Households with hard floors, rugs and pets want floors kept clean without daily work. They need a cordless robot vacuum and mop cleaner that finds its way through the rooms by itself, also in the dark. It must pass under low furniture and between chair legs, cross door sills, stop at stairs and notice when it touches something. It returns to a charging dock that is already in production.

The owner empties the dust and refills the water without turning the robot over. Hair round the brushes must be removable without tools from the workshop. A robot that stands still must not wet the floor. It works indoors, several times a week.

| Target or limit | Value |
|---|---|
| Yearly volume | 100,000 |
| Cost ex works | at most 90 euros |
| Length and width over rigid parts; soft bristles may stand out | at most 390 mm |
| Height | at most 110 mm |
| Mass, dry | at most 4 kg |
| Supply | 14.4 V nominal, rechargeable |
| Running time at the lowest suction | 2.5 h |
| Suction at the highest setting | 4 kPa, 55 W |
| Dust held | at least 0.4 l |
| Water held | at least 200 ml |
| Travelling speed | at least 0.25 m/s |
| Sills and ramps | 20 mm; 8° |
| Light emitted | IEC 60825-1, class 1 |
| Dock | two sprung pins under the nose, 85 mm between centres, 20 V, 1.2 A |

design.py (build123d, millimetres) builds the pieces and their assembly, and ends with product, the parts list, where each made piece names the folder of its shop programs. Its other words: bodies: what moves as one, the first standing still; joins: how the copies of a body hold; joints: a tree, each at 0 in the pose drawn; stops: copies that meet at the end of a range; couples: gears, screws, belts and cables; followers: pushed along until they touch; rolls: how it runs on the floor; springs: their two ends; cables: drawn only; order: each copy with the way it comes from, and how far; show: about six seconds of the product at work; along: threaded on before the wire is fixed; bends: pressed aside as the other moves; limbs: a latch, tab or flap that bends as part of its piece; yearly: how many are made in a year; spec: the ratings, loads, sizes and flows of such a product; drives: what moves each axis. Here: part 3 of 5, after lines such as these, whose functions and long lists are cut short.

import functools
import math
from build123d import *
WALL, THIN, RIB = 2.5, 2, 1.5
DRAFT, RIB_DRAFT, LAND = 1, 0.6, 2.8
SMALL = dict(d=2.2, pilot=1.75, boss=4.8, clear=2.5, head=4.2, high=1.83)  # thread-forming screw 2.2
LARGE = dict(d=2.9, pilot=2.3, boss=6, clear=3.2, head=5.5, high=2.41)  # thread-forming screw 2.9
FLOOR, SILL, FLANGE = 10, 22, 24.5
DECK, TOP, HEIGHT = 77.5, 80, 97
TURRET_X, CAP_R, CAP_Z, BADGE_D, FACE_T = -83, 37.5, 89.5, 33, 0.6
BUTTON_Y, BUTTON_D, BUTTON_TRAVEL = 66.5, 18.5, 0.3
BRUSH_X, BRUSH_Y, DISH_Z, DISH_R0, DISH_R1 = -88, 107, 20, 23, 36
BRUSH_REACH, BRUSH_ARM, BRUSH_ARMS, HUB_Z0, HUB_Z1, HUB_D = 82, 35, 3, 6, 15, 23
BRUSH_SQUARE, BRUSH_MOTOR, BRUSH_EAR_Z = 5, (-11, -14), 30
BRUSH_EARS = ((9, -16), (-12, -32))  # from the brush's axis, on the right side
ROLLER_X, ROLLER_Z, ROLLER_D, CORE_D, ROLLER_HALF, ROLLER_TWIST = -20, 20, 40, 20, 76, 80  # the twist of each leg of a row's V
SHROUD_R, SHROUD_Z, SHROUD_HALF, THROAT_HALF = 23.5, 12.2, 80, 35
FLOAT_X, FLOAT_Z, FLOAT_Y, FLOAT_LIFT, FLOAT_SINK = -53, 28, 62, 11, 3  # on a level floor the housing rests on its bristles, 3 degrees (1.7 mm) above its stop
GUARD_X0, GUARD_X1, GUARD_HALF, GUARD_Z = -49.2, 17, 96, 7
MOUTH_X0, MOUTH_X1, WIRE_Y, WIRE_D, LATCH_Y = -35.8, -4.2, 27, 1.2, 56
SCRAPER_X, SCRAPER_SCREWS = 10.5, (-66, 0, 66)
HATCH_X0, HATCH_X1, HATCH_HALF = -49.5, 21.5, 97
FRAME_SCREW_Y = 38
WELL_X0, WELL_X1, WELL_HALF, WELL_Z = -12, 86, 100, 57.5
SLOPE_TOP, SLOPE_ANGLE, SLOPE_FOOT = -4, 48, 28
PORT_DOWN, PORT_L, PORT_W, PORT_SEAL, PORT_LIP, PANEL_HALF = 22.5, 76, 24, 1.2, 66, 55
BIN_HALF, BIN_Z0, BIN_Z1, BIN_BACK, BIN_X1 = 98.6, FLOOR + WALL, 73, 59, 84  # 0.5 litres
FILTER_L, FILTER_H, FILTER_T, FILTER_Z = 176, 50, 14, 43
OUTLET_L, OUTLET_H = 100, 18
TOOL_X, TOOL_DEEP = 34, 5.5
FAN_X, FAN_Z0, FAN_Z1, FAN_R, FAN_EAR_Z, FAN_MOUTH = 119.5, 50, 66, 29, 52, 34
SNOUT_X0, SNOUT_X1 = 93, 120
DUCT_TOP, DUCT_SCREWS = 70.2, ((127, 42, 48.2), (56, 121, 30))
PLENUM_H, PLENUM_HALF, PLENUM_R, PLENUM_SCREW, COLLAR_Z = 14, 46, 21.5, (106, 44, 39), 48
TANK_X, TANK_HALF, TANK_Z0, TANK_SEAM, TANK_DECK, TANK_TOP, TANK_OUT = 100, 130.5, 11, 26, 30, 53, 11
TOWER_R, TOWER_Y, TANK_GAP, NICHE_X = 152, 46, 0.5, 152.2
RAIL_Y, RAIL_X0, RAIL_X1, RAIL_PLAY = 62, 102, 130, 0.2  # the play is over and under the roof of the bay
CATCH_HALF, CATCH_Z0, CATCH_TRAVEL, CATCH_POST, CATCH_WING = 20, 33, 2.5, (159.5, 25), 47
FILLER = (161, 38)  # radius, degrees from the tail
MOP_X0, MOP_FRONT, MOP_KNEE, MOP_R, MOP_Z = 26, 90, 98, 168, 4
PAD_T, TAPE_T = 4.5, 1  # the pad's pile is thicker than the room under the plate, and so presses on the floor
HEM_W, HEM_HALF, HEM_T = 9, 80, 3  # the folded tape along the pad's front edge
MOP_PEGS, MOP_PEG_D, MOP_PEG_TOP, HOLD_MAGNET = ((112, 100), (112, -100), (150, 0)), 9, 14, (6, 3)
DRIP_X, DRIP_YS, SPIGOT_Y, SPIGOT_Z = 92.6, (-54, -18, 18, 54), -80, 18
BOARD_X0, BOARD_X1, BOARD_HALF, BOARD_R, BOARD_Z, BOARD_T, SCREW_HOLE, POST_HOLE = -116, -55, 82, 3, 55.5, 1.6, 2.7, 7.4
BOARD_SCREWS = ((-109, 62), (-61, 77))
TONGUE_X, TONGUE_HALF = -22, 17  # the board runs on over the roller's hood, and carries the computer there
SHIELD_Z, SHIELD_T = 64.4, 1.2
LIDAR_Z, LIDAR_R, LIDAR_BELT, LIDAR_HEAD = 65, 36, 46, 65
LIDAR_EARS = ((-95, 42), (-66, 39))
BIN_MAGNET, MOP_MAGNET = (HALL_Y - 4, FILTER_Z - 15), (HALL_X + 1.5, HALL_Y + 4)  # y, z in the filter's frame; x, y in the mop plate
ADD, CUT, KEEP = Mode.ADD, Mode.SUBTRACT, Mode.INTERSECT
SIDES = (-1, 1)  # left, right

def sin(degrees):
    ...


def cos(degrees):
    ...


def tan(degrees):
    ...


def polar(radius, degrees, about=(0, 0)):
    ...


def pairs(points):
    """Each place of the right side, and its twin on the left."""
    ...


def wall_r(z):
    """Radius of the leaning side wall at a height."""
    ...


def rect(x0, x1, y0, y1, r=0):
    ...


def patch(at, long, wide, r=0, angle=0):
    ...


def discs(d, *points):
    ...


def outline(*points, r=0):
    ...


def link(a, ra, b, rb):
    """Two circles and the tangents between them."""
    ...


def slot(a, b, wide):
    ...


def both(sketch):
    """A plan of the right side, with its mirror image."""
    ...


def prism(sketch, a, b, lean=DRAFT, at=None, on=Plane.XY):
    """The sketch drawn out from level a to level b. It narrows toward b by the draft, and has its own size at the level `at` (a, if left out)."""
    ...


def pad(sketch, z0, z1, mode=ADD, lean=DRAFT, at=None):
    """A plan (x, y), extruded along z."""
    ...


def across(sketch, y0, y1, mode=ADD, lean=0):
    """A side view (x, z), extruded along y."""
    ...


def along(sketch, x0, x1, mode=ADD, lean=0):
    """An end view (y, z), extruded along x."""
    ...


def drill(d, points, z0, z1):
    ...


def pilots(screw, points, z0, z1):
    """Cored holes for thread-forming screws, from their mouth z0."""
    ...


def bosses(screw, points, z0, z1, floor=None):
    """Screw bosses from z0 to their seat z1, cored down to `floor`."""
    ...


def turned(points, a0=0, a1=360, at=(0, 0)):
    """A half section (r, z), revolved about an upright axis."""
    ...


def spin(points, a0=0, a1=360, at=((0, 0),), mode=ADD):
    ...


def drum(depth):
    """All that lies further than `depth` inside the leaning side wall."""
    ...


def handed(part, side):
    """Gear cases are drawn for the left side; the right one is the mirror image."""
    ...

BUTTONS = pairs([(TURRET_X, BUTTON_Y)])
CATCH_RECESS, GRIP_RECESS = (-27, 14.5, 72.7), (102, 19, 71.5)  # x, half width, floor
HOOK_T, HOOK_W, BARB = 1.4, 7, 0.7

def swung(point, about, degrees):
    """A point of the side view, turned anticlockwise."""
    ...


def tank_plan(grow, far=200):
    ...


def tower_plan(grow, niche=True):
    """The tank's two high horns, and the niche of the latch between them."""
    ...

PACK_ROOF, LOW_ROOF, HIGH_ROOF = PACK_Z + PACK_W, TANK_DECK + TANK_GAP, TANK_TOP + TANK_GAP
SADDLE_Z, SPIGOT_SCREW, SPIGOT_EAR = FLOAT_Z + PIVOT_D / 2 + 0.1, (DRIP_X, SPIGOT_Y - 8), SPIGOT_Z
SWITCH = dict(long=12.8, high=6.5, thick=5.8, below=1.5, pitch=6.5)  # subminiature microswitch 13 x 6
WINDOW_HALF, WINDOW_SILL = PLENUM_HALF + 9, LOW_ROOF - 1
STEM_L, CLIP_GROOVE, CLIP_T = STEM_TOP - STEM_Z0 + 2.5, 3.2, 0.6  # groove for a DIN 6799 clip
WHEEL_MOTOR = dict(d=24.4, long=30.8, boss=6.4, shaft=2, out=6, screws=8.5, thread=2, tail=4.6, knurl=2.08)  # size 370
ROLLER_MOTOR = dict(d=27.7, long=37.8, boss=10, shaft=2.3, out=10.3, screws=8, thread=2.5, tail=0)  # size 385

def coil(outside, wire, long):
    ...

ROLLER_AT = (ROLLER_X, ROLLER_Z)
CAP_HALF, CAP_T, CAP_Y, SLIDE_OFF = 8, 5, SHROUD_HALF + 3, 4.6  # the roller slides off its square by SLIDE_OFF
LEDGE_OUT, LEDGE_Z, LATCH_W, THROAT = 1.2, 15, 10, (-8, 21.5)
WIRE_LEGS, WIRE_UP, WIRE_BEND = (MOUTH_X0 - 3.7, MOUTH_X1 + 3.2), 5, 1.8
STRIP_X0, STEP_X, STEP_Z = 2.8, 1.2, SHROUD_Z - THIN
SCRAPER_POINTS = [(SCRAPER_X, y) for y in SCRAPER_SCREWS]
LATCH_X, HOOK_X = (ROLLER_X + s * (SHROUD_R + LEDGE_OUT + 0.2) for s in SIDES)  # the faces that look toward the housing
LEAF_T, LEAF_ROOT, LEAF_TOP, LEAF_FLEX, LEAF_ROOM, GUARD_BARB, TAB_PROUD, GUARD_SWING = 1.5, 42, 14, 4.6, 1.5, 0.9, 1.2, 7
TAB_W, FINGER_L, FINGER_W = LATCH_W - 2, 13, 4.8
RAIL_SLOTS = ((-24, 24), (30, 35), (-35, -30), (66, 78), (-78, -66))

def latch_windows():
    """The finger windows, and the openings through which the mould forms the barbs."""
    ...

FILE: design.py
def make_roller_guard():
    plate = GUARD_Z + THIN
    with BuildPart() as guard:
        pad(rect(GUARD_X0, GUARD_X1, -GUARD_HALF, GUARD_HALF, 2), plate, GUARD_Z, lean=8)
        pad(rect(MOUTH_X1 + 1, GUARD_X1 - 0.01, -SHROUD_HALF - 1.6, SHROUD_HALF - 0.2), plate, SHROUD_Z)  # raised over the scraper
        pad(rect(STEP_X, GUARD_X1 + 1, -SHROUD_HALF + THIN, SHROUD_HALF - THIN), GUARD_Z, STEP_Z, CUT)
        pad(rect(ROLLER_X - SHROUD_R + 0.2, ROLLER_X - SHROUD_R + 1.7, -SHROUD_HALF, SHROUD_HALF - 0.2), plate, SHROUD_Z)
        pad(rect(GUARD_X0 + 2, GUARD_X1 - 2, GUARD_HALF - 1.4, GUARD_HALF), plate, plate + 2.5, lean=0)
        pad(patch((ROLLER_X, -CAP_Y - CAP_T / 2), 12, 1.5), plate, SHROUD_Z)  # carries the end cap
        pad(patch((ROLLER_X, -CAP_Y - CAP_T - 0.95), 12, 1.5), plate, ROLLER_Z - 3, lean=RIB_DRAFT)  # keeps the roller on its square
        for y in (-CAP_Y + THIN + 1, SHROUD_HALF - 1):  # tabs between the housing's end walls
            pad(patch((ROLLER_X - 14, y), 6, RIB), plate, SHROUD_Z + 2.5, at=SHROUD_Z)
        pad(discs(3.6, *pairs([(WIRE_LEGS[0], WIRE_Y)])), plate, SHROUD_Z - 0.2, lean=0)
        pad(discs(SMALL["boss"], *SCRAPER_POINTS), STEP_Z + 1, SHROUD_Z + 4.3, lean=RIB_DRAFT, at=SHROUD_Z + 4.3)
        pilots(SMALL, SCRAPER_POINTS, STEP_Z, SHROUD_Z + 4.3)
        across(outline((MOUTH_X0, GUARD_Z - 1), (MOUTH_X1, GUARD_Z - 1), (MOUTH_X1, GUARD_Z + 0.5), (MOUTH_X1 + 1.7, plate + 0.5), (MOUTH_X1 + 3.4, SHROUD_Z + 0.1), (MOUTH_X0 - 3.4, SHROUD_Z + 0.1), (MOUTH_X0 - 1.7, plate + 0.5), (MOUTH_X0, GUARD_Z + 0.5)), -SHROUD_HALF + 2.2, SHROUD_HALF - 2.2, CUT)
        pad(rect(HOOK_X - 1, GUARD_X1, SHROUD_HALF - 7.5, SHROUD_HALF), SHROUD_Z - 0.7, SHROUD_Z, CUT, 0)  # room under the housing's lug, as the guard swings
        pad(both(rect(LATCH_X - LEAF_T - LEAF_ROOM, LATCH_X + 1.3, LEAF_ROOT, LATCH_Y + FINGER_L / 2 - 0.5)), GUARD_Z, plate, CUT, 0)  # frees the leaves
        with BuildPart():  # each leaf with its root and its finger tab
            leaf, tab = rect(LATCH_X - LEAF_T, LATCH_X, LEAF_ROOT - 1, LATCH_Y + TAB_W / 2), rect(LATCH_X - LEAF_T, LATCH_X, LATCH_Y - TAB_W / 2, LATCH_Y + TAB_W / 2)
            pad(leaf, plate, LEAF_TOP, lean=RIB_DRAFT)
            pad(leaf, plate, GUARD_Z, lean=RIB_DRAFT)
            pad(tab, plate, GUARD_Z - TAB_PROUD, lean=RIB_DRAFT)
            pad(rect(LATCH_X - LEAF_T - 1.2, LATCH_X + 2.2, LEAF_ROOT - 2.2, LEAF_ROOT), plate, SHROUD_Z, lean=RIB_DRAFT)
            mirror(about=Plane.XZ)
        for s, face, root, thick in ((-1, LATCH_X, plate, LEAF_T), (1, HOOK_X, SHROUD_Z - 0.5, THIN)):
            with BuildPart():
                across(outline((face - s * GUARD_BARB, root), (face + s * thick, root), (face + s * (thick - 0.2), LEDGE_Z + 2.4), (face, LEDGE_Z + 2.4), (face - s * GUARD_BARB, LEDGE_Z + 0.7)), -GUARD_HALF, GUARD_HALF)
                pad(both(patch((face, LATCH_Y), 10, TAB_W)), plate, LEDGE_Z + 5, KEEP, RIB_DRAFT)
        add(latch_windows(), mode=CUT)
        for y0, y1 in RAIL_SLOTS:  # flutes along the leading edge
            pad(rect(GUARD_X0 + 1.7, LATCH_X + 1, y0, y1, 0.5), GUARD_Z, GUARD_Z + 0.8, CUT, 0)
        drill(WIRE_D + 0.05, pairs([(x, WIRE_Y) for x in WIRE_LEGS]), GUARD_Z, SHROUD_Z)
    return guard.part


def make_guard_wire():
    """A staple; its origin is the middle of its span."""
    half = (WIRE_LEGS[1] - WIRE_LEGS[0]) / 2
    with BuildPart() as wire:
        with BuildLine():
            FilletPolyline((-half, 0, WIRE_UP), (-half, 0, 0), (half, 0, 0), (half, 0, WIRE_UP), radius=WIRE_BEND)
        with BuildSketch(Plane((-half, 0, WIRE_UP))):
            Circle(WIRE_D / 2)
        sweep()
    return wire.part


SCRAPER_SECTION = ((STEP_X + 0.1, STEP_Z), (SCRAPER_X - 3.8, STEP_Z), (SCRAPER_X - 3.8, STEP_Z - 1.4), (STEP_X + 1.3, STEP_Z - 1.4), (STEP_X + 1.3, GUARD_Z - 1), (-0.6, 0.1), (-1.3, 0.5), (STEP_X + 0.1, GUARD_Z - 0.6))
SCRAPER_HALF = SHROUD_HALF - THIN - 0.4


def make_scraper():
    with BuildPart() as scraper:
        across(outline(*SCRAPER_SECTION), -SCRAPER_HALF, SCRAPER_HALF)
    return scraper.part


def make_scraper_strip():
    with BuildPart() as strip:
        pad(rect(STRIP_X0, GUARD_X1, -SCRAPER_HALF, SCRAPER_HALF, 1), GUARD_Z + THIN, GUARD_Z, lean=10)
        pad(discs(7, *SCRAPER_POINTS), GUARD_Z + 1, STEP_Z, lean=0)
        drill(4.6, SCRAPER_POINTS, GUARD_Z, GUARD_Z + 1.9)
        drill(SMALL["clear"], SCRAPER_POINTS, GUARD_Z, STEP_Z)
    return strip.part


def slope_x(z, off=0):
    """The sloping front wall of the bin well, or a plane `off` above it."""
    return SLOPE_TOP + (WELL_Z - z) / tan(SLOPE_ANGLE) + off / sin(SLOPE_ANGLE)


def slope_z(x, off=0):
    return WELL_Z - (x - SLOPE_TOP - off / sin(SLOPE_ANGLE)) * tan(SLOPE_ANGLE)


PORT_X, PORT_Z = polar(PORT_DOWN, -SLOPE_ANGLE, (SLOPE_TOP, WELL_Z))
PORT_PLANE = Plane((PORT_X, 0, PORT_Z), x_dir=(cos(SLOPE_ANGLE), 0, -sin(SLOPE_ANGLE)), z_dir=(sin(SLOPE_ANGLE), 0, cos(SLOPE_ANGLE)))
HOOD_Z, HOOD_HALF, HOOD_X = swung(ROLLER_AT, (FLOAT_X, FLOAT_Z), FLOAT_LIFT)[1] + SHROUD_R + 0.02, 33, HATCH_X0 + 3.5
CHEEK_Y = HATCH_HALF + 0.4


def frame_line(off):
    """The frame's section from nose to foot, `off` under its upper face."""
    step = WELL_X0 - 4.4
    return [(FLOAT_X - 3.4, SADDLE_Z + THIN - off), (HOOD_X - THIN + off, SADDLE_Z + THIN - off), (HOOD_X - THIN + off + 0.4, HOOD_Z + THIN - off), (step + off, HOOD_Z + THIN - off), (step + off + 0.1, WELL_Z - off),
            (slope_x(WELL_Z - off, -off), WELL_Z - off), (SLOPE_FOOT - off, slope_z(SLOPE_FOOT - off, -off)), (SLOPE_FOOT - off + 0.2, FLOOR + WALL)]


def make_roller_frame():
    """Hood over the roller and sloping front wall of the bin well. Its origin is the robot's."""
    with BuildPart() as frame:
        across(outline(*frame_line(0), *frame_line(THIN)[::-1]), -CHEEK_Y - THIN, CHEEK_Y + THIN)
        with BuildPart() as cheeks:
            pad(both(rect(WELL_X0 - 2, SLOPE_FOOT, CHEEK_Y - 0.3, CHEEK_Y + THIN)), WELL_Z, FLOOR + WALL, lean=RIB_DRAFT)
            across(outline((WELL_X0 - 3, FLOOR), (WELL_X0 - 3, WELL_Z - 1), *frame_line(1)[5:], (SLOPE_FOOT - 1, FLOOR)), -110, 110, KEEP)
        pad(both(rect(HOOD_X - THIN - 1, WELL_X0 - 2.2, HOOD_HALF, 110) + rect(FLOAT_X - 9, HOOD_X, FLOAT_Y - 0.4, 110)), FLOOR, WELL_Z + 1, CUT, 0)
        add(prism(patch((0, 0), PORT_W, PORT_L, 5), -5, 3, 0, on=PORT_PLANE), mode=CUT)
        with BuildPart(mode=CUT):  # the sunk panel round the port
            pad(rect(SLOPE_TOP + 2, SLOPE_FOOT - 2.5, -PANEL_HALF, PANEL_HALF, 2) - rect(PORT_X - 11.5, PORT_X + 11.5, -PORT_L / 2 - 5, PORT_L / 2 + 5, 4), WELL_Z + 1, FLOOR)
            add(prism(patch((0, 0), 80, 200), -0.4, 1, 0, on=PORT_PLANE), mode=KEEP)
        drill(SMALL["clear"], pairs([(FLOAT_X, FRAME_SCREW_Y)]), SADDLE_Z, SADDLE_Z + THIN)
    return frame.part


BOOT_T, BOOT_FOLD, BOOT_BEAD = 0.6, 4, 0.7  # wall, depth of the fold, and the beads behind frame and shroud
BOOT_LEVELS, BOOT_BORE = (-THIN - 1, -7.5, -12), (-9.7, 7.1, 2 * THROAT_HALF - 1.8)  # shoulder, crest and foot of the fold; the passage through the throat


def boot_ring(grow):
    return patch((0, 0), PORT_W + 2 * grow, PORT_L + 2 * grow, 5 + grow)


def boot_fold(inset):
    """The fold of the bellows, from the frame down to the shroud."""
    plans = (boot_ring(-0.4 - inset), boot_ring(BOOT_FOLD - 0.4 - inset), boot_ring(-0.4 - inset), boot_ring(-0.4 - inset))
    with BuildPart() as fold:
        loft([(Pos(0, 0, z) * plan).face() for z, plan in zip((*BOOT_LEVELS, -22), plans)], ruled=True)
    return fold.part


def make_roller_duct():
    """A silicone bellows from the housing's throat to the bin, drawn in the plane of the port. Each end is buttoned into its opening like a grommet, and the fold follows the float."""
    axis = PORT_PLANE.to_local_coords(Vector(ROLLER_X, 0, ROLLER_Z))
    barrel = lambda r: prism(discs(2 * r, (axis.X, axis.Z)), -50, 50, 0, on=Plane.XZ)[0]
    throat = lambda grow: PORT_PLANE.location.inverse() * prism(rect(THROAT[0] - grow, 10, -THROAT_HALF - grow, THROAT_HALF + grow), THROAT[1] - grow, 60, 0)[0]
    with BuildPart() as duct:
        pad(boot_ring(0.2), 0, -THIN, lean=0)
        pad(boot_ring(BOOT_BEAD), -THIN, BOOT_LEVELS[0], lean=0)
        pad(boot_ring(0.2), 0, PORT_SEAL, lean=-PORT_LIP)  # a flared lip: the bin bends it back, and the suction presses it on
        pad(boot_ring(0.2 + PORT_SEAL * tan(PORT_LIP)), PORT_SEAL, PORT_SEAL + 0.55, lean=0)
        pad(boot_ring(2.45), PORT_SEAL + 0.55, 0.3, CUT, PORT_LIP + 4)
        pad(boot_ring(-0.4 - 1.35 * BOOT_T), 3, BOOT_LEVELS[0], CUT, 0)
        with BuildPart():  # the fold, which ends in a saddle on the shroud
            add(boot_fold(0))
            add(barrel(SHROUD_R - 0.05), mode=CUT)
            add(boot_fold(1.35 * BOOT_T) - barrel(SHROUD_R + 0.8), mode=CUT)
            add((throat(0) & barrel(SHROUD_R)) - barrel(SHROUD_R - THIN - 0.1))  # neck
            add((throat(BOOT_BEAD) & barrel(SHROUD_R - THIN)) - barrel(SHROUD_R - THIN - BOOT_BEAD))
            pad(rect(*BOOT_BORE[:2], -BOOT_BORE[2] / 2, BOOT_BORE[2] / 2, 2), BOOT_LEVELS[1], -25, CUT, 0)
    return duct.part


# ---------------------------------------------------------------- bin

BIN_X0, NOOK_X, NOOK_HALF, NOOK_EASE = WELL_X0 + 1.6, -3.4, 12.5, 0.2
FLAP_AT, FLAP_W, FLAP_H, COLLAR_L = (46, 33), 22, 32, 4
BIN_LEDGE = WELL_Z + PORT_SEAL
BIN_RIB_Y, BIN_RIB_L, BIN_RIB_PLAY = 60, 8, 0.1  # two ribs bear on the well's front wall, and hold the bin against its gasket
INLET_FLAP, FLAP_HINGE_X, FLAP_ROOT, FLAP_PEG, FLAP_LIFT = (27, 80, 1), 4.4, 8, (-4, 26, 2), 45  # long, wide, thick; its pegs: along, across, diameter
CLASP_X, CLASP_Y, CLASP_Z, CLASP_W, CLASP_T, CLASP_TAB, CLASP_FLEX = 75, BIN_HALF - 2.8, 58, 12, 1.6, 9, 4.5  # the lid's two catches, in notches of the fins
FLAP_PLANE = Plane((FLAP_HINGE_X, 0, slope_z(FLAP_HINGE_X, PORT_SEAL + THIN)), x_dir=PORT_PLANE.x_dir, z_dir=PORT_PLANE.z_dir)

def clasp_notches():
    """Open to the rear; a finger reaches each catch's tab through its notch."""
    return [prism(rect(s * (CLASP_Y - 6), s * (BIN_HALF + 2), CLASP_Z - CLASP_TAB - 5, CLASP_Z), CLASP_X - CLASP_W / 2 - 2, 150, -RIB_DRAFT, CLASP_X - CLASP_W / 2, Plane.YZ)[0] for s in SIDES]


def bin_section(inset):
    foot, ledge = SLOPE_FOOT + 1.6 + inset, BIN_LEDGE + inset
    return outline((-30, BIN_Z1 + 5), (-30, ledge), (slope_x(ledge, PORT_SEAL + inset), ledge), (foot, slope_z(foot, PORT_SEAL + inset)), (foot + 0.2, BIN_Z0 + inset), (100, BIN_Z0 + inset), (100, BIN_Z1 + 5))


def bin_plan(inset, back=BIN_BACK + THIN):
    return rect(BIN_X0 + inset, back - inset, -BIN_HALF + inset, BIN_HALF - inset, max(4.5 - inset, 0.4)) - rect(-30, NOOK_X + inset, -NOOK_HALF - inset, NOOK_HALF + inset)


def filter_outline(grow):
    return patch((0, FILTER_Z), FILTER_L + 2 * grow, FILTER_H + 2 * grow, 4 + grow)


def filter_windows():
    with BuildSketch() as sketch:
        with Locations((0, FILTER_Z)):
            with GridLocations(41, 0, 4, 1):
                RectangleRounded(38, FILTER_H - 10, 2)
    return sketch.sketch


def bin_inlet():
    """The inlet, seen from above."""
    return patch((PORT_X + (PORT_SEAL + 1) * sin(SLOPE_ANGLE), 0), (PORT_W - 3) * cos(SLOPE_ANGLE), PORT_L - 4, 3)


def latch_nook():
    return prism(rect(-30, NOOK_X + NOOK_EASE, -NOOK_HALF - NOOK_EASE, NOOK_HALF + NOOK_EASE), BIN_Z1, LATCH_FOOT, RIB_DRAFT, LATCH_FOOT)


def make_bin():
    back = BIN_BACK + THIN
    with BuildPart() as box:
        pad(bin_plan(0), BIN_Z1, BIN_Z0, lean=RIB_DRAFT)
        pad(rect(BIN_X0 + 0.3, NOOK_X + 1, -NOOK_HALF - 1, NOOK_HALF + 1), BIN_LEDGE + THIN, BIN_LEDGE, lean=0)
        pad(both(rect(back - 4, BIN_X1, BIN_HALF - 2.6, BIN_HALF - 0.1)), BIN_Z1, BIN_Z0, lean=RIB_DRAFT)  # fins beside the filter
        across(bin_section(0), -110, 110, KEEP)
        with BuildPart():  # locating ribs, each with a lead-in
            crest = [(WELL_X0 + (DECK - z) * tan(DRAFT) + BIN_RIB_PLAY, z) for z in (BIN_Z1, BIN_Z1 - BIN_RIB_L)]
            across(outline((BIN_X0 + 1, BIN_Z1), *crest, (BIN_X0 + 1, BIN_LEDGE)), -BIN_HALF, BIN_HALF)
            pad(both(patch((BIN_X0, BIN_RIB_Y), 10, 0.6 * THIN)), BIN_Z1, BIN_LEDGE, KEEP, RIB_DRAFT)
        along(filter_outline(0.05) - filter_outline(-1.6), back - 1, back + COLLAR_L, lean=RIB_DRAFT)
        with BuildPart(mode=CUT):
            pad(bin_plan(THIN), BIN_Z1, BIN_Z0, lean=RIB_DRAFT)
            across(bin_section(THIN), -110, 110, KEEP)
        along(filter_windows(), back - 5, back + 1, CUT)
        pad(bin_inlet(), BIN_Z0, WELL_Z, CUT, RIB_DRAFT, at=PORT_Z)
        add(latch_nook(), mode=CUT)
        across(patch(FLAP_AT, FLAP_W - 5, FLAP_H - 5, 2), -BIN_HALF - 1, -BIN_HALF + 5, CUT)
        add(clasp_notches(), mode=CUT)
        for s in SIDES:  # pegs that locate the inlet's flap
            peg = FLAP_PLANE.from_local_coords((FLAP_PEG[0], s * FLAP_PEG[1], INLET_FLAP[2] / 2))
            pad(discs(FLAP_PEG[2], (peg.X, peg.Y)), peg.Z - 2.3, peg.Z + 2.5, lean=RIB_DRAFT)
    return box.part


def make_inlet_flap():
    """Non-return flap. It lies over the inlet and is stuck down along its upper edge; the air lifts it. Its origin is the middle of the line on which it bends."""
    long, wide, thick = INLET_FLAP
    with BuildPart() as flap:
        pad(rect(-FLAP_ROOT, long, -wide / 2, wide / 2, 3), 0, thick, lean=0)
        drill(4.3, pairs([FLAP_PEG]), 0, thick)
    return flap.part


def tool_plan(grow):
    return patch((TOOL_X, 0), 30 + 2 * grow, 80 + 2 * grow, 5 + grow)


TOOL_Z, TOOL_GRIP, TOOL_END, TOOL_T = BIN_Z1 + THIN - TOOL_DEEP, 24, 22, 4
TOOL_PEGS, TOOL_MAGNET_Y = (-22, 8), -7
SEAL_GAP, SEAL_T, SEAL_H, SEAL_FIN = 0.7, 0.8, 3.6, (1.8, 2.4)  # the lid's seal: gap to the wall, band, depths of its fin
LUG_Y = 60  # lugs by which the lid holds the filter's frame


def make_bin_lid():
    top, lip, lug = BIN_Z1 + THIN, THIN + SEAL_GAP + SEAL_T, BIN_BACK + 2 * THIN + 0.4
    with BuildPart() as lid:
        pad(bin_plan(0, BIN_X1), BIN_Z1, top + 1.5)
        pad(bin_plan(1.6, BIN_X1), top + 1.5, top, CUT, 0)
        pad(bin_plan(lip) - bin_plan(lip + RIB), BIN_Z1, BIN_Z1 - SEAL_H, lean=RIB_DRAFT)
        pad(both(rect(lug, lug + RIB, LUG_Y - 5, LUG_Y + 5)), BIN_Z1, BIN_Z1 - 2.7)
        for s in SIDES:  # catches, each with its barb and finger tab
            catch, foot = CLASP_Z - 0.15, CLASP_Z - CLASP_TAB
            leg = ((-CLASP_T, BIN_Z1 + 0.5), (0.3 - CLASP_T, foot), (0, foot), (0, catch - 3), (BARB + 0.35, catch - 0.6), (BARB + 0.35, catch), (0, catch), (0, BIN_Z1 + 0.5))
            with BuildPart():
                along(outline(*[(s * (CLASP_Y + out), z) for out, z in leg]), CLASP_X - CLASP_W, CLASP_X + CLASP_W)
                pad(patch((CLASP_X, s * CLASP_Y), CLASP_W, 10), BIN_Z1 + 1, foot, KEEP, RIB_DRAFT, at=BIN_Z1)
        pad(tool_plan(THIN), BIN_Z1 + 1, TOOL_Z - THIN)
        pad(tool_plan(0), top + 1, TOOL_Z, CUT)
        pad(discs(2.7, *[(TOOL_X, y) for y in TOOL_PEGS]), TOOL_Z, TOOL_Z + 2.8, lean=0)  # locate the tool
        pad(discs(HOLD_MAGNET[0] + 4, (TOOL_X, TOOL_MAGNET_Y)), TOOL_Z - 1, TOOL_Z - HOLD_MAGNET[1] - RIB)  # seat of the magnet that holds it
        drill(HOLD_MAGNET[0] + 0.1, [(TOOL_X, TOOL_MAGNET_Y)], TOOL_Z - HOLD_MAGNET[1], TOOL_Z)
    return lid.part


def make_bin_seal():
    """A band that is stretched onto the lid's lip; its fin wipes the bin's wall and seals it."""
    with BuildPart() as seal:
        pad(bin_plan(THIN + SEAL_GAP), BIN_Z1, BIN_Z1 - SEAL_H, lean=0)
        pad(bin_plan(THIN - 0.3), BIN_Z1 - SEAL_FIN[0], BIN_Z1 - SEAL_FIN[1], lean=0)
        pad(bin_plan(THIN + SEAL_GAP + SEAL_T + 0.2), BIN_Z1, BIN_Z1 - SEAL_H, CUT, 0)
    return seal.part


LATCH_LEG, LATCH_HALF, LATCH_FOOT, LATCH_FLEX = 1.3, 10, BIN_LEDGE + THIN, 8


def make_bin_latch():
    """A spring in the shape of a U. Its origin is the robot's."""
    x0, x1, barb = BIN_X0 - 0.2, NOOK_X + NOOK_EASE - 0.02, CATCH_RECESS[2] - THIN - 0.15
    side = outline((x1, BIN_Z1 - 2), (x1, LATCH_FOOT), (x0 + 1, LATCH_FOOT), (x0, LATCH_FOOT + 1), (x0, barb - 4.5), (WELL_X0 - 0.6, barb - 0.6), (WELL_X0 - 0.6, barb), (x0, barb), (x0, DECK - 1), (x0 + LATCH_LEG + 1, DECK - 1), (x0 + LATCH_LEG + 1, DECK - 2.2),
                   (x0 + LATCH_LEG, DECK - 3), (x0 + LATCH_LEG, LATCH_FOOT + LATCH_LEG), (x1 - LATCH_LEG, LATCH_FOOT + LATCH_LEG), (x1 - LATCH_LEG, BIN_Z1 - 2))
    with BuildPart() as latch:
        for s in SIDES:
            across(side, 0, s * LATCH_HALF, lean=RIB_DRAFT)
    return latch.part


def make_bin_flap():
    with BuildPart() as flap:
        pad(patch((0, 0), FLAP_W, FLAP_H, 2), 0, 1.5, lean=0)
        pad(patch((0, 0), FLAP_W - 4.5, FLAP_H - 4.5, 2) - patch((0, 0), FLAP_W - 7.6, FLAP_H - 7.6, 0.8), 0, -2.8, lean=0)
        pad(discs(12, (0, 6)) - discs(9, (0, 6)), 1.1, 1.5, CUT, 0)
    return flap.part


def make_filter_frame():
    back = BIN_BACK + THIN
    with BuildPart() as frame:
        along(filter_outline(THIN - 0.2), BIN_X1 - RIB, back + 0.1, lean=-RIB_DRAFT)
        along(filter_outline(THIN - 0.2), BIN_X1 - RIB, BIN_X1, lean=45)  # lead-in for the gasket
        for y in (-LUG_Y, LUG_Y):
            along(rect(y - 4, y + 4, FILTER_Z + FILTER_H / 2 + 1, BIN_Z1 - 0.4), back + 0.1, back + 0.1 + THIN)
        along(filter_outline(0), back, BIN_X1 - THIN, CUT, RIB_DRAFT)
        for s in SIDES:  # ribs that keep the filter off the outlet
            along(patch((0, FILTER_Z + s * 15), FILTER_L - 16, 1.2), BIN_X1 - 1, back + COLLAR_L + FILTER_T + 0.05)
        along(patch((0, FILTER_Z), OUTLET_L, OUTLET_H, 5), BIN_X1 - 3, BIN_X1, CUT)
        along(discs(HOLD_MAGNET[0] + 3.4, BIN_MAGNET), BIN_X1 - 1, BIN_X1 - HOLD_MAGNET[1] - RIB, lean=DRAFT)
        along(discs(HOLD_MAGNET[0] + 0.1, BIN_MAGNET), BIN_X1 - HOLD_MAGNET[1], BIN_X1, CUT)
    return frame.part


FOAM_T = COLLAR_L


def make_prefilter():
    with BuildPart() as foam:
        pad(Pos(0, -FILTER_Z) * filter_outline(-1.55), 0, FOAM_T, lean=0)
    return foam.part


def make_cleaning_tool():
    with BuildPart() as tool:
        half = TOOL_GRIP / 2
        pad(outline((-half, -30), (-half + 7, -37), (half, -37), (half, TOOL_END - 6), (half - 5, TOOL_END), (-half, TOOL_END), r=1.5), 0, TOOL_T)
        pad(outline((-half + 1.6, -29.3), (-half + 7.7, -35.4), (half - 1.6, -35.4), (half - 1.6, TOOL_END - 6.7), (half - 5.7, TOOL_END - 1.6), (-half + 1.6, TOOL_END - 1.6)), 0, 2.2, CUT, 0)
        pad(discs(5.6, *[(0, y) for y in TOOL_PEGS]) + discs(HOLD_MAGNET[0] + 3, (0, TOOL_MAGNET_Y)), 2.5, 0, lean=0)
        drill(HOLD_MAGNET[0] + 0.1, [(0, TOOL_MAGNET_Y)], 0, HOLD_MAGNET[1])
        drill(3, [(0, y) for y in TOOL_PEGS], 0, 3)
        pad(outline((half - 8, -38), (half - 5, -28), (half - 2, -38)), 0, TOOL_T, CUT, 0)
    return tool.part


# ---------------------------------------------------------------- air ducts

PLENUM_Z = LOW_ROOF + WALL


def plenum_plan(inset):
    mouth = WELL_X1 - inset
    return outline((mouth, PLENUM_HALF - inset), (mouth, inset - PLENUM_HALF), (WELL_X1 + 4, inset - PLENUM_HALF + 0.1), polar(PLENUM_R - inset, -52, (FAN_X, 0)), polar(PLENUM_R - inset, 52, (FAN_X, 0)), (WELL_X1 + 4, PLENUM_HALF - inset - 0.1)) + discs(2 * (PLENUM_R - inset) + 0.1, (FAN_X, 0))


def make_inlet_duct():
    x, y, z = PLENUM_SCREW
    with BuildPart() as duct:
        pad(plenum_plan(0), PLENUM_Z, PLENUM_Z + PLENUM_H, lean=0)
        along(rect(-60, 60, PLENUM_Z, PLENUM_Z + PLENUM_H), WELL_X1, 150, KEEP, RIB_DRAFT)
        along(outline((-WINDOW_HALF + 0.15, WINDOW_SILL), (WINDOW_HALF - 0.15, WINDOW_SILL), (WINDOW_HALF + 0.3, WELL_Z), (-WINDOW_HALF - 0.3, WELL_Z)), WELL_X1, WELL_X1 + THIN)
        pad(discs(FAN_MOUTH + 5, (FAN_X, 0)), PLENUM_Z + PLENUM_H - 2, COLLAR_Z, lean=0)
        along(rect(y - 12, y + 3.5, z + 0.02, z + THIN - 0.02), x + 3.5, WELL_X1 + 1, lean=-RIB_DRAFT)  # ear
        with BuildPart(mode=CUT):
            pad(plenum_plan(THIN), PLENUM_Z, PLENUM_Z + PLENUM_H, lean=0)
            along(rect(-60, 60, PLENUM_Z + 1.8, PLENUM_Z + PLENUM_H - 1.8), WELL_X1 - 1, 150, KEEP, RIB_DRAFT)
        drill(FAN_MOUTH, [(FAN_X, 0)], PLENUM_Z + PLENUM_H / 2, COLLAR_Z)
        drill(SMALL["clear"], [(x, y)], z - 1, z + THIN + 1)
    return duct.part


GASKET_T = 3


def make_bin_gasket():
    with BuildPart() as gasket:
        pad(patch((0, 0), 2 * WINDOW_HALF - 1, WELL_Z - WINDOW_SILL - 1, 3) - patch((0, 0), OUTLET_L, OUTLET_H, 3), 0, GASKET_T, lean=0)
    return gasket.part


def make_fan_seal():
    with BuildPart() as seal:
        pad(discs(FAN_MOUTH + 8) - discs(FAN_MOUTH), 0, GASKET_T, lean=0)
    return seal.part


DUCT_Y0, DUCT_EXIT, DUCT_RAMP, DUCT_DROP, DUCT_WALL = 33, ((80.5, 144.3), (46.5, 158.6)), (45, 78), (78, 90.5), 1.8
DUCT_BEND = ((SNOUT_X1 + DUCT_WALL, 111.5), (103, 129))  # the outer wall follows the shell, so that the bend is as wide as the fan's outlet
DUCT_KNEE = ((DUCT_EXIT[1][0], 134), (SNOUT_X0 - DUCT_WALL, 100))  # the inner wall


def duct_plan(inset):
    plan = outline((SNOUT_X0 - DUCT_WALL, DUCT_Y0 - 10), (SNOUT_X1 + DUCT_WALL, DUCT_Y0 - 10), *DUCT_BEND, *DUCT_EXIT, *DUCT_KNEE)
    with BuildSketch() as sketch:
        add(plan)
        if inset:
            offset(amount=-inset, kind=Kind.INTERSECTION)
        add(rect(0, 200, 0, DUCT_Y0 - inset), mode=CUT)
    return sketch.sketch


def duct_ground(lift):
    """What lies under the outlet duct: it climbs over the tank and slopes down to the grille."""
    high, low = HIGH_ROOF + WALL + 0.2 + lift, DUCT_SCREWS[1][2] + lift
    with BuildPart() as ground:
        across(outline((20, 0), (20, low), (DUCT_DROP[0] - 0.6 * lift, low), (DUCT_DROP[1] - 0.6 * lift, high), (150, high), (150, 0)), 0, 190)
        along(outline((-1, FAN_Z0 - DUCT_WALL + lift), (DUCT_RAMP[0], FAN_Z0 - DUCT_WALL + lift), (DUCT_RAMP[1], high), (DUCT_RAMP[1], 80), (-1, 80)), DUCT_DROP[0], 160, CUT)
    return ground.part


def duct_exit():
    (x0, y0), (x1, y1) = DUCT_EXIT
    return Plane(((x0 + x1) / 2, (y0 + y1) / 2, 0), x_dir=(x0 - x1, y0 - y1, 0))


def ear_plan(k):
    (x, y, _), root = DUCT_SCREWS[k], ((-5, 0), (5, 8))[k]
    return slot((x, y), (x + root[0], y + root[1]), 6.5)


def over_ear(k):
    return prism(ear_plan(k), DUCT_SCREWS[k][2] + DUCT_WALL, DUCT_TOP, -DRAFT)[0]


def make_outlet_duct():
    with BuildPart() as duct:
        pad(duct_plan(0), DUCT_TOP, 20, lean=RIB_DRAFT, at=FAN_Z0)
        add(duct_ground(0), mode=CUT)
        for k, (_, _, seat) in enumerate(DUCT_SCREWS):
            pad(ear_plan(k), seat, seat + DUCT_WALL, lean=0)
            add(over_ear(k) & prism(duct_plan(-0.4), seat, DUCT_TOP, RIB_DRAFT, DUCT_TOP)[0])  # turns the wall's draft round over the ear
        add(prism(duct_plan(DUCT_WALL), DUCT_TOP, 20, RIB_DRAFT, FAN_Z0)[0] - duct_ground(DUCT_WALL), mode=CUT)
        pad(duct_exit() * patch((0, 0), 30, 8), DUCT_SCREWS[1][2] + 4, DUCT_TOP, CUT, -DRAFT)
        for x, y, seat in DUCT_SCREWS:
            drill(SMALL["clear"], [(x, y)], seat - 1, seat + 3)
    return duct.part


def make_duct_cover():
    with BuildPart() as cover:
        pad(duct_plan(0), DUCT_TOP, DUCT_TOP + DUCT_WALL, lean=0)
        pad((duct_plan(DUCT_WALL - 0.15) - duct_plan(DUCT_WALL + 1.1)) & rect(0, 200, DUCT_Y0, 200), DUCT_TOP, DUCT_TOP - 1.5, lean=0)
        pad(rect(SNOUT_X0, SNOUT_X1, DUCT_Y0, DUCT_Y0 + RIB), DUCT_TOP, FAN_Z1)
    return cover.part


MUFFLER = (25, 36, 8)


def make_muffler():
    with BuildPart() as foam:
        pad(patch((0, 0), *MUFFLER[:2], 1), 0, MUFFLER[2], lean=0)
    return foam.part


# ---------------------------------------------------------------- tank, mop and water; drawn as the tank sits when it is home

VALVE_D, SPIGOT_D, SPIGOT_BORE, BARB_D, BARB_BORE, TANK_CHINE, FILLER_D = 8, 5, 2.6, 3, 1.1, 160.5, 10
BARB_L, BARB_RIDGE = 6, 0.3
PULL_W, PULL_L, PULL_DISH = 6, 11, 17  # the filler plug's tab, and the dish that lets a finger under it
CATCH_POSTS = pairs([CATCH_POST])
# The tank's valve, along x
VALVE_X, VALVE_L, CAGE_AT, CAGE_L, CAGE_WALL = TANK_X + 0.1, 6, 4.4, 16, 0.8
INTAKE_Y, INTAKE_W, INTAKE_L = 1.5, 1.8, 10.4
POPPET_D, POPPET_T, POPPET_NOSE, POPPET_TRAVEL = 6.2, 1.2, 2.5, 3
POPPET_X, CAGE_END = VALVE_X + VALVE_L - 0.15, VALVE_X + CAGE_AT + CAGE_L
SPIGOT_TIP = POPPET_X  # when the tank is home, the spigot has pushed the poppet back by the length of its nose
VALVE_SPRING = (5, 0.35, CAGE_END - CAGE_WALL - POPPET_X - POPPET_T)


def make_tank_top():
    filler = polar(*FILLER)
    with BuildPart() as tank:
        pad(tank_plan(0), TANK_SEAM, TANK_DECK)
        pad(tower_plan(-0.01, False), TANK_DECK - 1, TANK_TOP, at=TANK_SEAM)
        spin([(wall_r(TANK_TOP) - THIN - 0.3, TANK_DECK - 1), (190, TANK_DECK - 1), (190, TANK_TOP), (wall_r(TANK_TOP) - THIN, TANK_TOP)], -17, 17)  # fascia between the horns
        add(drum(0), mode=KEEP)
        with BuildPart(mode=CUT):
            pad(tank_plan(-THIN), TANK_SEAM, TANK_DECK - THIN)
            pad(tower_plan(-THIN - 0.01, False), TANK_DECK - THIN - 1, TANK_TOP - THIN, at=TANK_SEAM)
            add(drum(THIN), mode=KEEP)
        pad(rect(NICHE_X + 8, 190, -CATCH_HALF - 0.2, CATCH_HALF + 0.2), CATCH_Z0, TANK_TOP + 1, CUT, -RIB_DRAFT)
        bosses(SMALL, CATCH_POSTS, TANK_DECK - 1, CATCH_WING, TANK_DECK + 0.3)
        pad(rect(CATCH_POST[0] - 6, CATCH_POST[0] - 4.2, -15, 15), TANK_DECK - 1, CATCH_WING - 4, lean=RIB_DRAFT)  # backs the latch against a pull
        under, land = LOW_ROOF + WALL + RAIL_PLAY, LOW_ROOF - RAIL_PLAY
        rail = ((-1, TANK_DECK - 1), (-0.9, under + THIN), (4.4, under + THIN), (4.4, under), (1, under), (1, land), (4.4, land), (4.4, TANK_DECK - 1))
        for s in SIDES:  # grooved rails that take the roof of the bay between hook and land, so that the tank hangs level and its latch stays in
            along(outline(*[(s * (RAIL_Y + out), z) for out, z in rail]), RAIL_X0, RAIL_X1)
        along_horn = lambda far: polar(far, FILLER[1] - 90, filler)
        pad(discs(FILLER_D + 5, filler) + slot(filler, along_horn(PULL_DISH), PULL_W + 5), TANK_TOP - 1, TANK_TOP - 3.4, lean=0)
        pad(slot(along_horn(PULL_L + 0.5), along_horn(PULL_DISH), PULL_W + 5), TANK_TOP - 3, TANK_TOP - 5.2, lean=0)
        pad(discs(FILLER_D + 3.6, filler) + slot(filler, along_horn(PULL_DISH), PULL_W + 2), TANK_TOP - 1.4, TANK_TOP, CUT, 0)
        pad(slot(along_horn(PULL_L + 0.5), along_horn(PULL_DISH), PULL_W + 2), TANK_TOP - 3.6, TANK_TOP, CUT, 0)
        drill(FILLER_D, [filler], TANK_TOP - 4, TANK_TOP)
    return tank.part


def tank_bowl(inset):
    top = TANK_SEAM + 3
    return turned([(0, TANK_Z0 + min(inset, THIN)), (TANK_CHINE - 0.4 * inset, TANK_Z0 + min(inset, THIN)), (wall_r(TANK_SEAM) - 0.2 - inset, SILL - 1 + 0.2 * inset), (wall_r(TANK_SEAM) - inset + 0.1, top), (0, top)], 180, 540)


def make_tank_bottom():
    with BuildPart() as tank:
        pad(tank_plan(0), TANK_SEAM, TANK_Z0)
        add(tank_bowl(0), mode=KEEP)
        pad(tank_plan(-THIN - 0.1) & discs(2 * (wall_r(TANK_SEAM) - THIN - 0.15)), TANK_SEAM, TANK_SEAM + 1.2, lean=0)  # tongue of the welded seam
        add(prism(tank_plan(-3.1), TANK_SEAM + 2, TANK_Z0, at=TANK_SEAM)[0] & tank_bowl(3.2), mode=CUT)
        pad(discs(MOP_PEG_D + 4, *MOP_PEGS), TANK_Z0 + 1, MOP_PEG_TOP + THIN)  # sockets for the mop plate's pegs, each with a magnet over it
        pad(discs(HOLD_MAGNET[0] + 4, *MOP_PEGS), MOP_PEG_TOP, MOP_PEG_TOP + HOLD_MAGNET[1] + THIN)
        pad(discs(MOP_PEG_D + 0.6, *MOP_PEGS), TANK_Z0, MOP_PEG_TOP, CUT)
        drill(HOLD_MAGNET[0] + 0.1, MOP_PEGS, MOP_PEG_TOP, MOP_PEG_TOP + HOLD_MAGNET[1])
        pad(rect(CAGE_END + 0.02, CAGE_END + RIB, SPIGOT_Y - 4, SPIGOT_Y + 4), TANK_Z0 + 1, SPIGOT_Z + 3, lean=RIB_DRAFT)  # takes the thrust of the valve's spring
        along(discs(VALVE_D, (SPIGOT_Y, SPIGOT_Z)), TANK_X - 1, TANK_X + 5, CUT)
    return tank.part


def make_tank_latch():
    x0, z0, z1, wing = CATCH_POST[0] - 4, CATCH_Z0 + CATCH_TRAVEL, TANK_TOP - 0.2, CATCH_WING - THIN
    catch = wall_r(HIGH_ROOF + 2) - WALL - 0.3
    plan = rect(x0, 190, -CATCH_HALF, CATCH_HALF) & discs(2 * (wall_r(TANK_TOP) - 0.2))
    with BuildPart() as latch:
        pad(plan, wing, z1)
        pad(plan, wing, z0)
        pad(slot(*CATCH_POSTS, 8.4), wing, CATCH_WING, lean=0)
        across(outline((catch - 4.6, z1 - 1), (catch - 4.6, z1), (catch - 0.8, HIGH_ROOF + 1.8), (catch, HIGH_ROOF + 1.8), (catch, z1 - 1)), -7, 7)  # hook with its lead-in
        along(rect(-CATCH_HALF + THIN, CATCH_HALF - THIN, z0 + THIN, z1 - THIN, 1.5), 172, x0 + THIN, CUT, DRAFT)  # finger pocket
        drill(SMALL["boss"] + 0.3, CATCH_POSTS, wing, CATCH_WING)
    return latch.part


def make_filler_plug():
    with BuildPart() as plug:
        spin([(0.65, 0), (FILLER_D / 2 + 1.6, 0), (FILLER_D / 2 + 1.6, -1.4), (FILLER_D / 2 + 0.25, -1.4), (FILLER_D / 2 + 0.25, -3.4), (FILLER_D / 2 + 0.7, -3.4), (FILLER_D / 2 + 0.7, -4), (FILLER_D / 2 - 0.3, -5.5), (FILLER_D / 2 - 1.6, -5.5), (FILLER_D / 2 - 1.8, -1.6), (0.65, -1.6)])  # the hole is the vent
        pad(slot((FILLER_D / 2, 0), (PULL_L, 0), PULL_W), 0, -1.4, lean=0)
    return plug.part


def make_tank_valve():
    """A silicone grommet that seals round the spigot; its inner end is the poppet's seat. z points into the tank."""
    with BuildPart() as valve:
        spin([(SPIGOT_D / 2 + 0.6, 0), (VALVE_D / 2 + 0.2, 0), (VALVE_D / 2 + 0.2, 3.2), (VALVE_D / 2 + 0.8, 3.2), (VALVE_D / 2 + 0.8, CAGE_AT), (SPIGOT_D / 2 + 1, CAGE_AT), (SPIGOT_D / 2 + 0.8, VALVE_L), (SPIGOT_D / 2 - 0.2, VALVE_L), (SPIGOT_D / 2 - 0.2, 1.2)])
    return valve.part


def make_valve_poppet():
    """Shuts the tank until the spigot meets its flat nose. Its origin is in its seating face."""
    with BuildPart() as poppet:
        pad(discs(POPPET_D), 0, POPPET_T, lean=0)
        pad(patch((0, 0), SPIGOT_D - 0.8, 1), 0, -POPPET_NOSE)
        pad(discs(2.8), POPPET_T, POPPET_T + VALVE_SPRING[2] - POPPET_TRAVEL)
    return poppet.part


def make_valve_spring():
    return coil(*VALVE_SPRING)


def mop_plan(inset):
    with BuildSketch() as sketch:
        with BuildLine():
            knee = (MOP_KNEE, math.sqrt(MOP_R ** 2 - MOP_KNEE ** 2))
            Polyline((knee[0], -knee[1]), (MOP_X0, -MOP_FRONT), (MOP_X0, MOP_FRONT), knee)
            ThreePointArc(knee, (MOP_R, 0), (knee[0], -knee[1]))
        make_face()
        fillet(sketch.vertices().group_by(Axis.X)[-1], 20)
        fillet(sketch.vertices().group_by(Axis.X)[0], 12)
        if inset:
            offset(amount=-inset)
    return sketch.sketch


DRIP_POINTS = [(DRIP_X, y) for y in DRIP_YS]


def make_mop_plate():
    top = MOP_Z + THIN
    with BuildPart() as plate:
        pad(mop_plan(0), FLOOR - 0.8, MOP_Z, lean=3)
        pad(mop_plan(THIN), FLOOR, top, CUT, 3, at=FLOOR - 0.8)
        pad(discs(MOP_PEG_D, *MOP_PEGS), top - 1, MOP_PEG_TOP, at=MOP_PEG_TOP)
        drill(HOLD_MAGNET[0] + 0.1, MOP_PEGS, MOP_PEG_TOP - HOLD_MAGNET[1], MOP_PEG_TOP)
        pad(discs(HOLD_MAGNET[0] - 1, *MOP_PEGS), MOP_PEG_TOP, top, CUT)
        pad(discs(HOLD_MAGNET[0] + 3, MOP_MAGNET), top - 1, top + HOLD_MAGNET[1])  # seat of the magnet by which the robot knows the mop
        drill(HOLD_MAGNET[0] + 0.1, [MOP_MAGNET], top, top + HOLD_MAGNET[1])
        pad(discs(12, *DRIP_POINTS), top - 1, top + THIN, lean=0)  # funnels under the drip holes
        spin([(0, MOP_Z), (1.5, MOP_Z), (1.5, MOP_Z + 1), (4.9, top + 1), (5, top + THIN), (0, top + THIN)], at=DRIP_POINTS, mode=CUT)
    return plate.part


def make_mop_pad():
    with BuildPart() as cloth:
        pad(mop_plan(0.5) - rect(0, MOP_X0 + HEM_W, -HEM_HALF, HEM_HALF), 0, PAD_T, lean=0)
    return cloth.part


def make_pad_hem():
    """Sewn to the pad. It is folded over the cloth's edge, and drawn as one layer"""
    with BuildPart() as hem:
        pad(rect(MOP_X0, MOP_X0 + HEM_W, -HEM_HALF, HEM_HALF), 0, HEM_T, lean=0)
    return hem.part


BARB_TOP = SPIGOT_Z + 9


def barb(z0, top=BARB_TOP):
    """A hose barb: the hose is stretched by a fifth over its shank, and bites behind its ridge."""
    r = BARB_D / 2
    return [(0, z0), (r + 0.6, z0), (r + 0.55, top - BARB_L), (r, top - BARB_L), (r, top - 2.4), (r + BARB_RIDGE, top - 2.4), (r, top), (0, top)]


def make_water_inlet():
    """Its origin is on the floor under the barb; the spigot points to +x."""
    tip = SPIGOT_TIP - DRIP_X
    with BuildPart() as inlet:
        along(discs(SPIGOT_D, (0, SPIGOT_Z)), -2.6, tip)
        chamfer(inlet.edges().group_by(Axis.X)[-1], 0.7)
        spin(barb(SPIGOT_Z))
        pad(slot((0, 0), (0, SPIGOT_SCREW[1] - SPIGOT_Y), 5), SPIGOT_EAR, SPIGOT_EAR + THIN, lean=0)
        along(discs(SPIGOT_BORE, (0, SPIGOT_Z)), -1.3, tip, CUT)
        drill(BARB_BORE, [(0, 0)], SPIGOT_Z, BARB_TOP)
        drill(SMALL["clear"], [(0, SPIGOT_SCREW[1] - SPIGOT_Y)], 0, BARB_TOP)
    return inlet.part


DRIP_FEED = DRIP_YS[0] - 10


def make_drip_bar():
    """A channel, welded to the floor over the drip holes. Its origin is on the floor under its middle."""
    z = FLOOR + WALL
    with BuildPart() as bar:
        pad(slot((0, DRIP_FEED), (0, DRIP_YS[-1] + 1), 5.4), z, z + 3.8)
        spin(barb(z + 3), at=[(0, DRIP_FEED)])
        pad(slot((0, DRIP_FEED), (0, DRIP_YS[-1] + 1), 2.5), z, z + 2.4, CUT, 0)
        drill(BARB_BORE, [(0, DRIP_FEED)], z, BARB_TOP)
    return bar.part


def make_board_shield():
    z = BOARD_Z + BOARD_T
    with BuildPart() as shield:
        pad(rect(BOARD_X0, BOARD_X1, -BOARD_HALF, BOARD_HALF, 6), SHIELD_Z - SHIELD_T, SHIELD_Z, lean=3)
        pad(discs(7.2, *pairs(BOARD_SCREWS)), SHIELD_Z - 0.5, z)
        pad(discs(4.8, *pairs(BOARD_SCREWS)), SHIELD_Z, z + SHIELD_T, CUT)
        drill(SMALL["clear"], pairs(BOARD_SCREWS), z, SHIELD_Z)
        drill(7.6, pairs(LIDAR_EARS) + BUTTONS, z, SHIELD_Z)
    return shield.part


def board_plan():
    with BuildSketch() as sketch:
        add(rect(BOARD_X0, BOARD_X1, -BOARD_HALF, BOARD_HALF) + rect(BOARD_X0, TONGUE_X, -TONGUE_HALF, TONGUE_HALF))
        fillet(sketch.vertices(), BOARD_R)
    return sketch.sketch


def make_main_board():
    """The bare board; its origin is under its middle line, on the robot's centre."""
    with BuildPart() as board:
        pad(board_plan(), 0, BOARD_T, lean=0)
        drill(SCREW_HOLE, pairs(BOARD_SCREWS), 0, BOARD_T)
        drill(POST_HOLE, pairs(LIDAR_EARS), 0, BOARD_T)
    return board.part


# ---------------------------------------------------------------- bought parts

def screw(d, long, head, high, point=True):
    """Pan head with a cross recess; the shank points to -z."""
    tip = [(0.1 * d, -long), (d / 2, -long + 0.8 * d)] if point else [(0.38 * d, -long), (d / 2, -long + 0.12 * d)]
    with BuildPart() as part:
        spin([(0, -long), *tip, (d / 2, 0), (head / 2, 0), (head / 2, 0.55 * high), (0.32 * head, high), (0, high)])
        pad(patch((0, 0), 0.55 * head, 0.2 * d) + patch((0, 0), 0.2 * d, 0.55 * head), high, 0.35 * high, CUT, 0)
    return part.part


def make_tapping_screw(d, long):
    size = SMALL if d == SMALL["d"] else LARGE
    return screw(d, long, size["head"], size["high"])


def make_machine_screw(d, long):
    return screw(d, long, 2 * d, 1.6 if d == 2 else 2.1, False)


def make_dowel(d, long, bevel=0):
    with BuildPart() as pin:
        Cylinder(d / 2, long, align=(Align.CENTER, Align.CENTER, Align.MIN))
        chamfer(pin.edges().filter_by(GeomType.CIRCLE), bevel or 0.1 * d)
    return pin.part


def make_ring(bore, outside, wide):
    with BuildPart() as ring:
        pad(discs(outside) - discs(bore), 0, wide, lean=0)
    return ring.part


def make_bearing_ring(size, outer):
    bore, outside, wide = size
    split = bore + (outside - bore) / 3
    return make_ring(split + 0.1, outside, wide) if outer else make_ring(bore, split, wide)


def make_clip():
    with BuildPart() as clip:
        pad(discs(7) - discs(CLIP_GROOVE) - outline((0, 1.35), (0, -1.35), (4, -1.9), (4, 1.9)), 0, CLIP_T, lean=0)
    return clip.part


def motor_can(size):
    """Its front seats on z = 0; the screws lie along y."""
    r, long = size["d"] / 2, size["long"]
    with BuildPart() as can:
        spin([(size["shaft"] / 2 + 0.03, 1.2), (size["boss"] / 2, 1.2), (size["boss"] / 2, 0), (r - 0.6, 0), (r, -0.6), (r, 4 - long), (r - 0.3, 4 - long), (r - 0.3, -long), (size["shaft"] / 2 + 0.03, -long)])
        drill(size["thread"], pairs([(0, size["screws"])]), 0, -4)
        pad(both(patch((0, r - 3), 2.8, 0.5)), -long, -long - (1.8 if size["tail"] else 4), lean=0)  # terminals
    return can.part


def motor_shaft(size):
    with BuildPart() as shaft:
        pad(discs(size["shaft"]), -size["long"] - size["tail"], size["out"], lean=0)
        if "knurl" in size:
            pad(discs(size["knurl"]), size["out"] - 3, size["out"] - 0.5, lean=0)
    return shaft.part


def make_wheel_motor():
    return motor_can(WHEEL_MOTOR)


def make_wheel_motor_shaft():
    return motor_shaft(WHEEL_MOTOR)


def make_roller_motor():
    return motor_can(ROLLER_MOTOR)


def make_roller_motor_shaft():
    return motor_shaft(ROLLER_MOTOR)


def make_encoder_board():
    """On the wheel motor's terminals, in the motor's coordinates."""
    z = -WHEEL_MOTOR["long"]
    with BuildPart() as board:
        pad(discs(WHEEL_MOTOR["d"] - 1) - discs(4) - both(patch((0, WHEEL_MOTOR["d"] / 2 - 3), 2.9, 0.6)), z, z - 1.2, lean=0)
        pad(patch((-8.8, 0), 3.6, 11), z - 1.2, z - 4.4, lean=0)  # keyed socket
        pad(both(patch(polar(8.6, 40), 2.6, 3, angle=40)), z - 1.2, z - 3, lean=0)  # Hall switches
    return board.part


def make_switch_case():
    """Its origin is midway between the holes, on a broad side; the lever is at +y."""
    top = SWITCH["high"] - SWITCH["below"]
    with BuildPart() as case:
        pad(rect(-SWITCH["long"] / 2, SWITCH["long"] / 2, -SWITCH["below"], top) - discs(2, *[(s * SWITCH["pitch"] / 2, 0) for s in SIDES]), 0, SWITCH["thick"], lean=0)
        for x in (-5.08, 0, 5.08):
            pad(rect(x - 0.25, x + 0.25, -SWITCH["below"] - 3.5, -1.2), 2.3, 3.5, lean=0)
        for z in (0.3, SWITCH["thick"] - 1.2):  # cheeks of the lever's hinge
            pad(rect(LEVER_AT[0] - 0.9, LEVER_AT[0] + 0.9, top - 0.5, LEVER_AT[1] + 0.4), z, z + 0.9, lean=0)
    return case.part


LEVER_AT, LEVER_L, LEVER_LIFT, LEVER_SWING = (-5.4, 5.4), 10.8, 12, 13.3


def make_switch_lever():
    with BuildPart() as lever:
        pad(patch(polar(LEVER_L / 2, LEVER_LIFT, LEVER_AT), LEVER_L, 0.25, angle=LEVER_LIFT) + discs(0.7, LEVER_AT), 1.3, SWITCH["thick"] - 1.3, lean=0)
    return lever.part

def make_tact_switch():
    with BuildPart() as case:
        pad(patch((0, 0), 6, 6, 0.3), 0, 3.4, lean=0)
        drill(3.6, [(0, 0)], 2.2 - BUTTON_TRAVEL, 3.4)
        pad(patch((2.25, 0), 0.7, 9) + patch((-2.25, 0), 0.7, 9), 0, 0.3, lean=0)
    return case.part


def make_tact_plunger():
    with BuildPart() as plunger:
        pad(discs(3.5), 2.2, 5, lean=0)
        pad(discs(2.02), 5, 7.3, lean=0)
    return plunger.part


def make_brush_motor(side):
    """Its origin is on the floor under the output."""
    z = DISH_Z + WALL
    with BuildPart() as unit:
        pad(link((0, 0), 12.5, BRUSH_MOTOR, 13.5), z, z + 11, lean=0)
        pad(discs(8.8), DISH_Z, z, lean=0)
        for ear in BRUSH_EARS:
            pad(slot(ear, BRUSH_MOTOR, 6.4) - discs(SMALL["clear"], ear), BRUSH_EAR_Z, BRUSH_EAR_Z + THIN, lean=0)
        pad(discs(24.4, BRUSH_MOTOR), z + 11, z + 24, lean=0)
        pad(discs(22, BRUSH_MOTOR), z + 24, z + 26, lean=0)
        pad(patch((BRUSH_MOTOR[0] - 5, BRUSH_MOTOR[1]), 4, 6), z + 26, z + 29, lean=0)  # keyed socket
        drill(7.3, [(0, 0)], DISH_Z, z + 6)
    return handed(unit.part, -side)


def make_brush_shaft():
    with BuildPart() as shaft:
        pad(discs(7.2), HUB_Z1 + 2.5, DISH_Z + WALL + 5.9, lean=0)
        pad(patch((0, 0), BRUSH_SQUARE, BRUSH_SQUARE, 0.4), HUB_Z0 + 3.5, HUB_Z1 + 2.5, lean=0)
    return shaft.part


BELT_Z, BELT_D, HEAD_PULLEY, MOTOR_PULLEY = 5.4, 1.4, 30, 3.6  # pitch radii


def grooved(r, z0, z1, bore):
    return [(bore, z0), (r + 0.8, z0), (r + 0.8, BELT_Z - 1), (r - BELT_D / 2, BELT_Z - 0.75), (r - BELT_D / 2, BELT_Z + 0.75), (r + 0.8, BELT_Z + 1), (r + 0.8, z1), (bore, z1)]


def make_lidar_base():
    ears = [(x - TURRET_X, y) for x, y in pairs(LIDAR_EARS)]
    with BuildPart() as base:
        pad(link((0, 0), LIDAR_R, (-LIDAR_BELT, 0), 13), 0, 8, lean=0)
        for ear in ears:
            pad(slot(ear, (0, 0), 8), 0, 2.2, lean=0)
        pad(link((0, 0), LIDAR_R - RIB, (-LIDAR_BELT, 0), 13 - RIB), 8, RIB, CUT, 0)
        pad(discs(24.9) - discs(17), RIB, 8, lean=0)  # hub, with the power coil
        with BuildSketch() as ring:
            with PolarLocations(24, 15):
                Rectangle(1, 5)
        pad(ring.sketch, RIB, 3.3, lean=0)  # teeth for the optical switch
        drill(LARGE["clear"], ears, 0, 3)
        drill(6.2, [(-LIDAR_BELT, 0)], 0, 3)
    return base.part


def make_lidar_head():
    r, top = LIDAR_HEAD / 2, 26
    with BuildPart() as head:
        spin(grooved(HEAD_PULLEY, 3.5, 8.6, 12.5))
        spin([(0, 8.1), (HEAD_PULLEY, 8.1), (HEAD_PULLEY, 8.6), (r, 8.6), (r - 0.3, top - 1), (r - 1.3, top), (0, top)])
        along(discs(8, (-12, 19.5)) + slot((6, 19.5), (14, 19.5), 7.5), 25, 40, CUT)  # laser and camera
        drill(4, [polar(27, a) for a in (60, 180, 300)], top - 1.5, top)
    return head.part


def make_lidar_motor():
    with BuildPart() as motor:
        spin([(1.03, 1.2), (3, 1.2), (3, 0), (12.2, 0), (12.2, -12.3), (0, -12.3), (0, -8), (1.03, -8)])
    return motor.part


def make_lidar_pulley():
    with BuildPart() as pulley:
        spin(grooved(MOTOR_PULLEY, 3, 7.5, 0))
        pad(discs(2), -7.9, 3, lean=0)
    return pulley.part


def make_lidar_belt():
    run = lambda grow: link((0, 0), HEAD_PULLEY + grow, (-LIDAR_BELT, 0), MOTOR_PULLEY + grow)
    with BuildPart() as belt:
        pad(run(BELT_D / 2) - run(-BELT_D / 2 + 0.01), BELT_Z - BELT_D / 2, BELT_Z + BELT_D / 2, lean=0)
    return belt.part
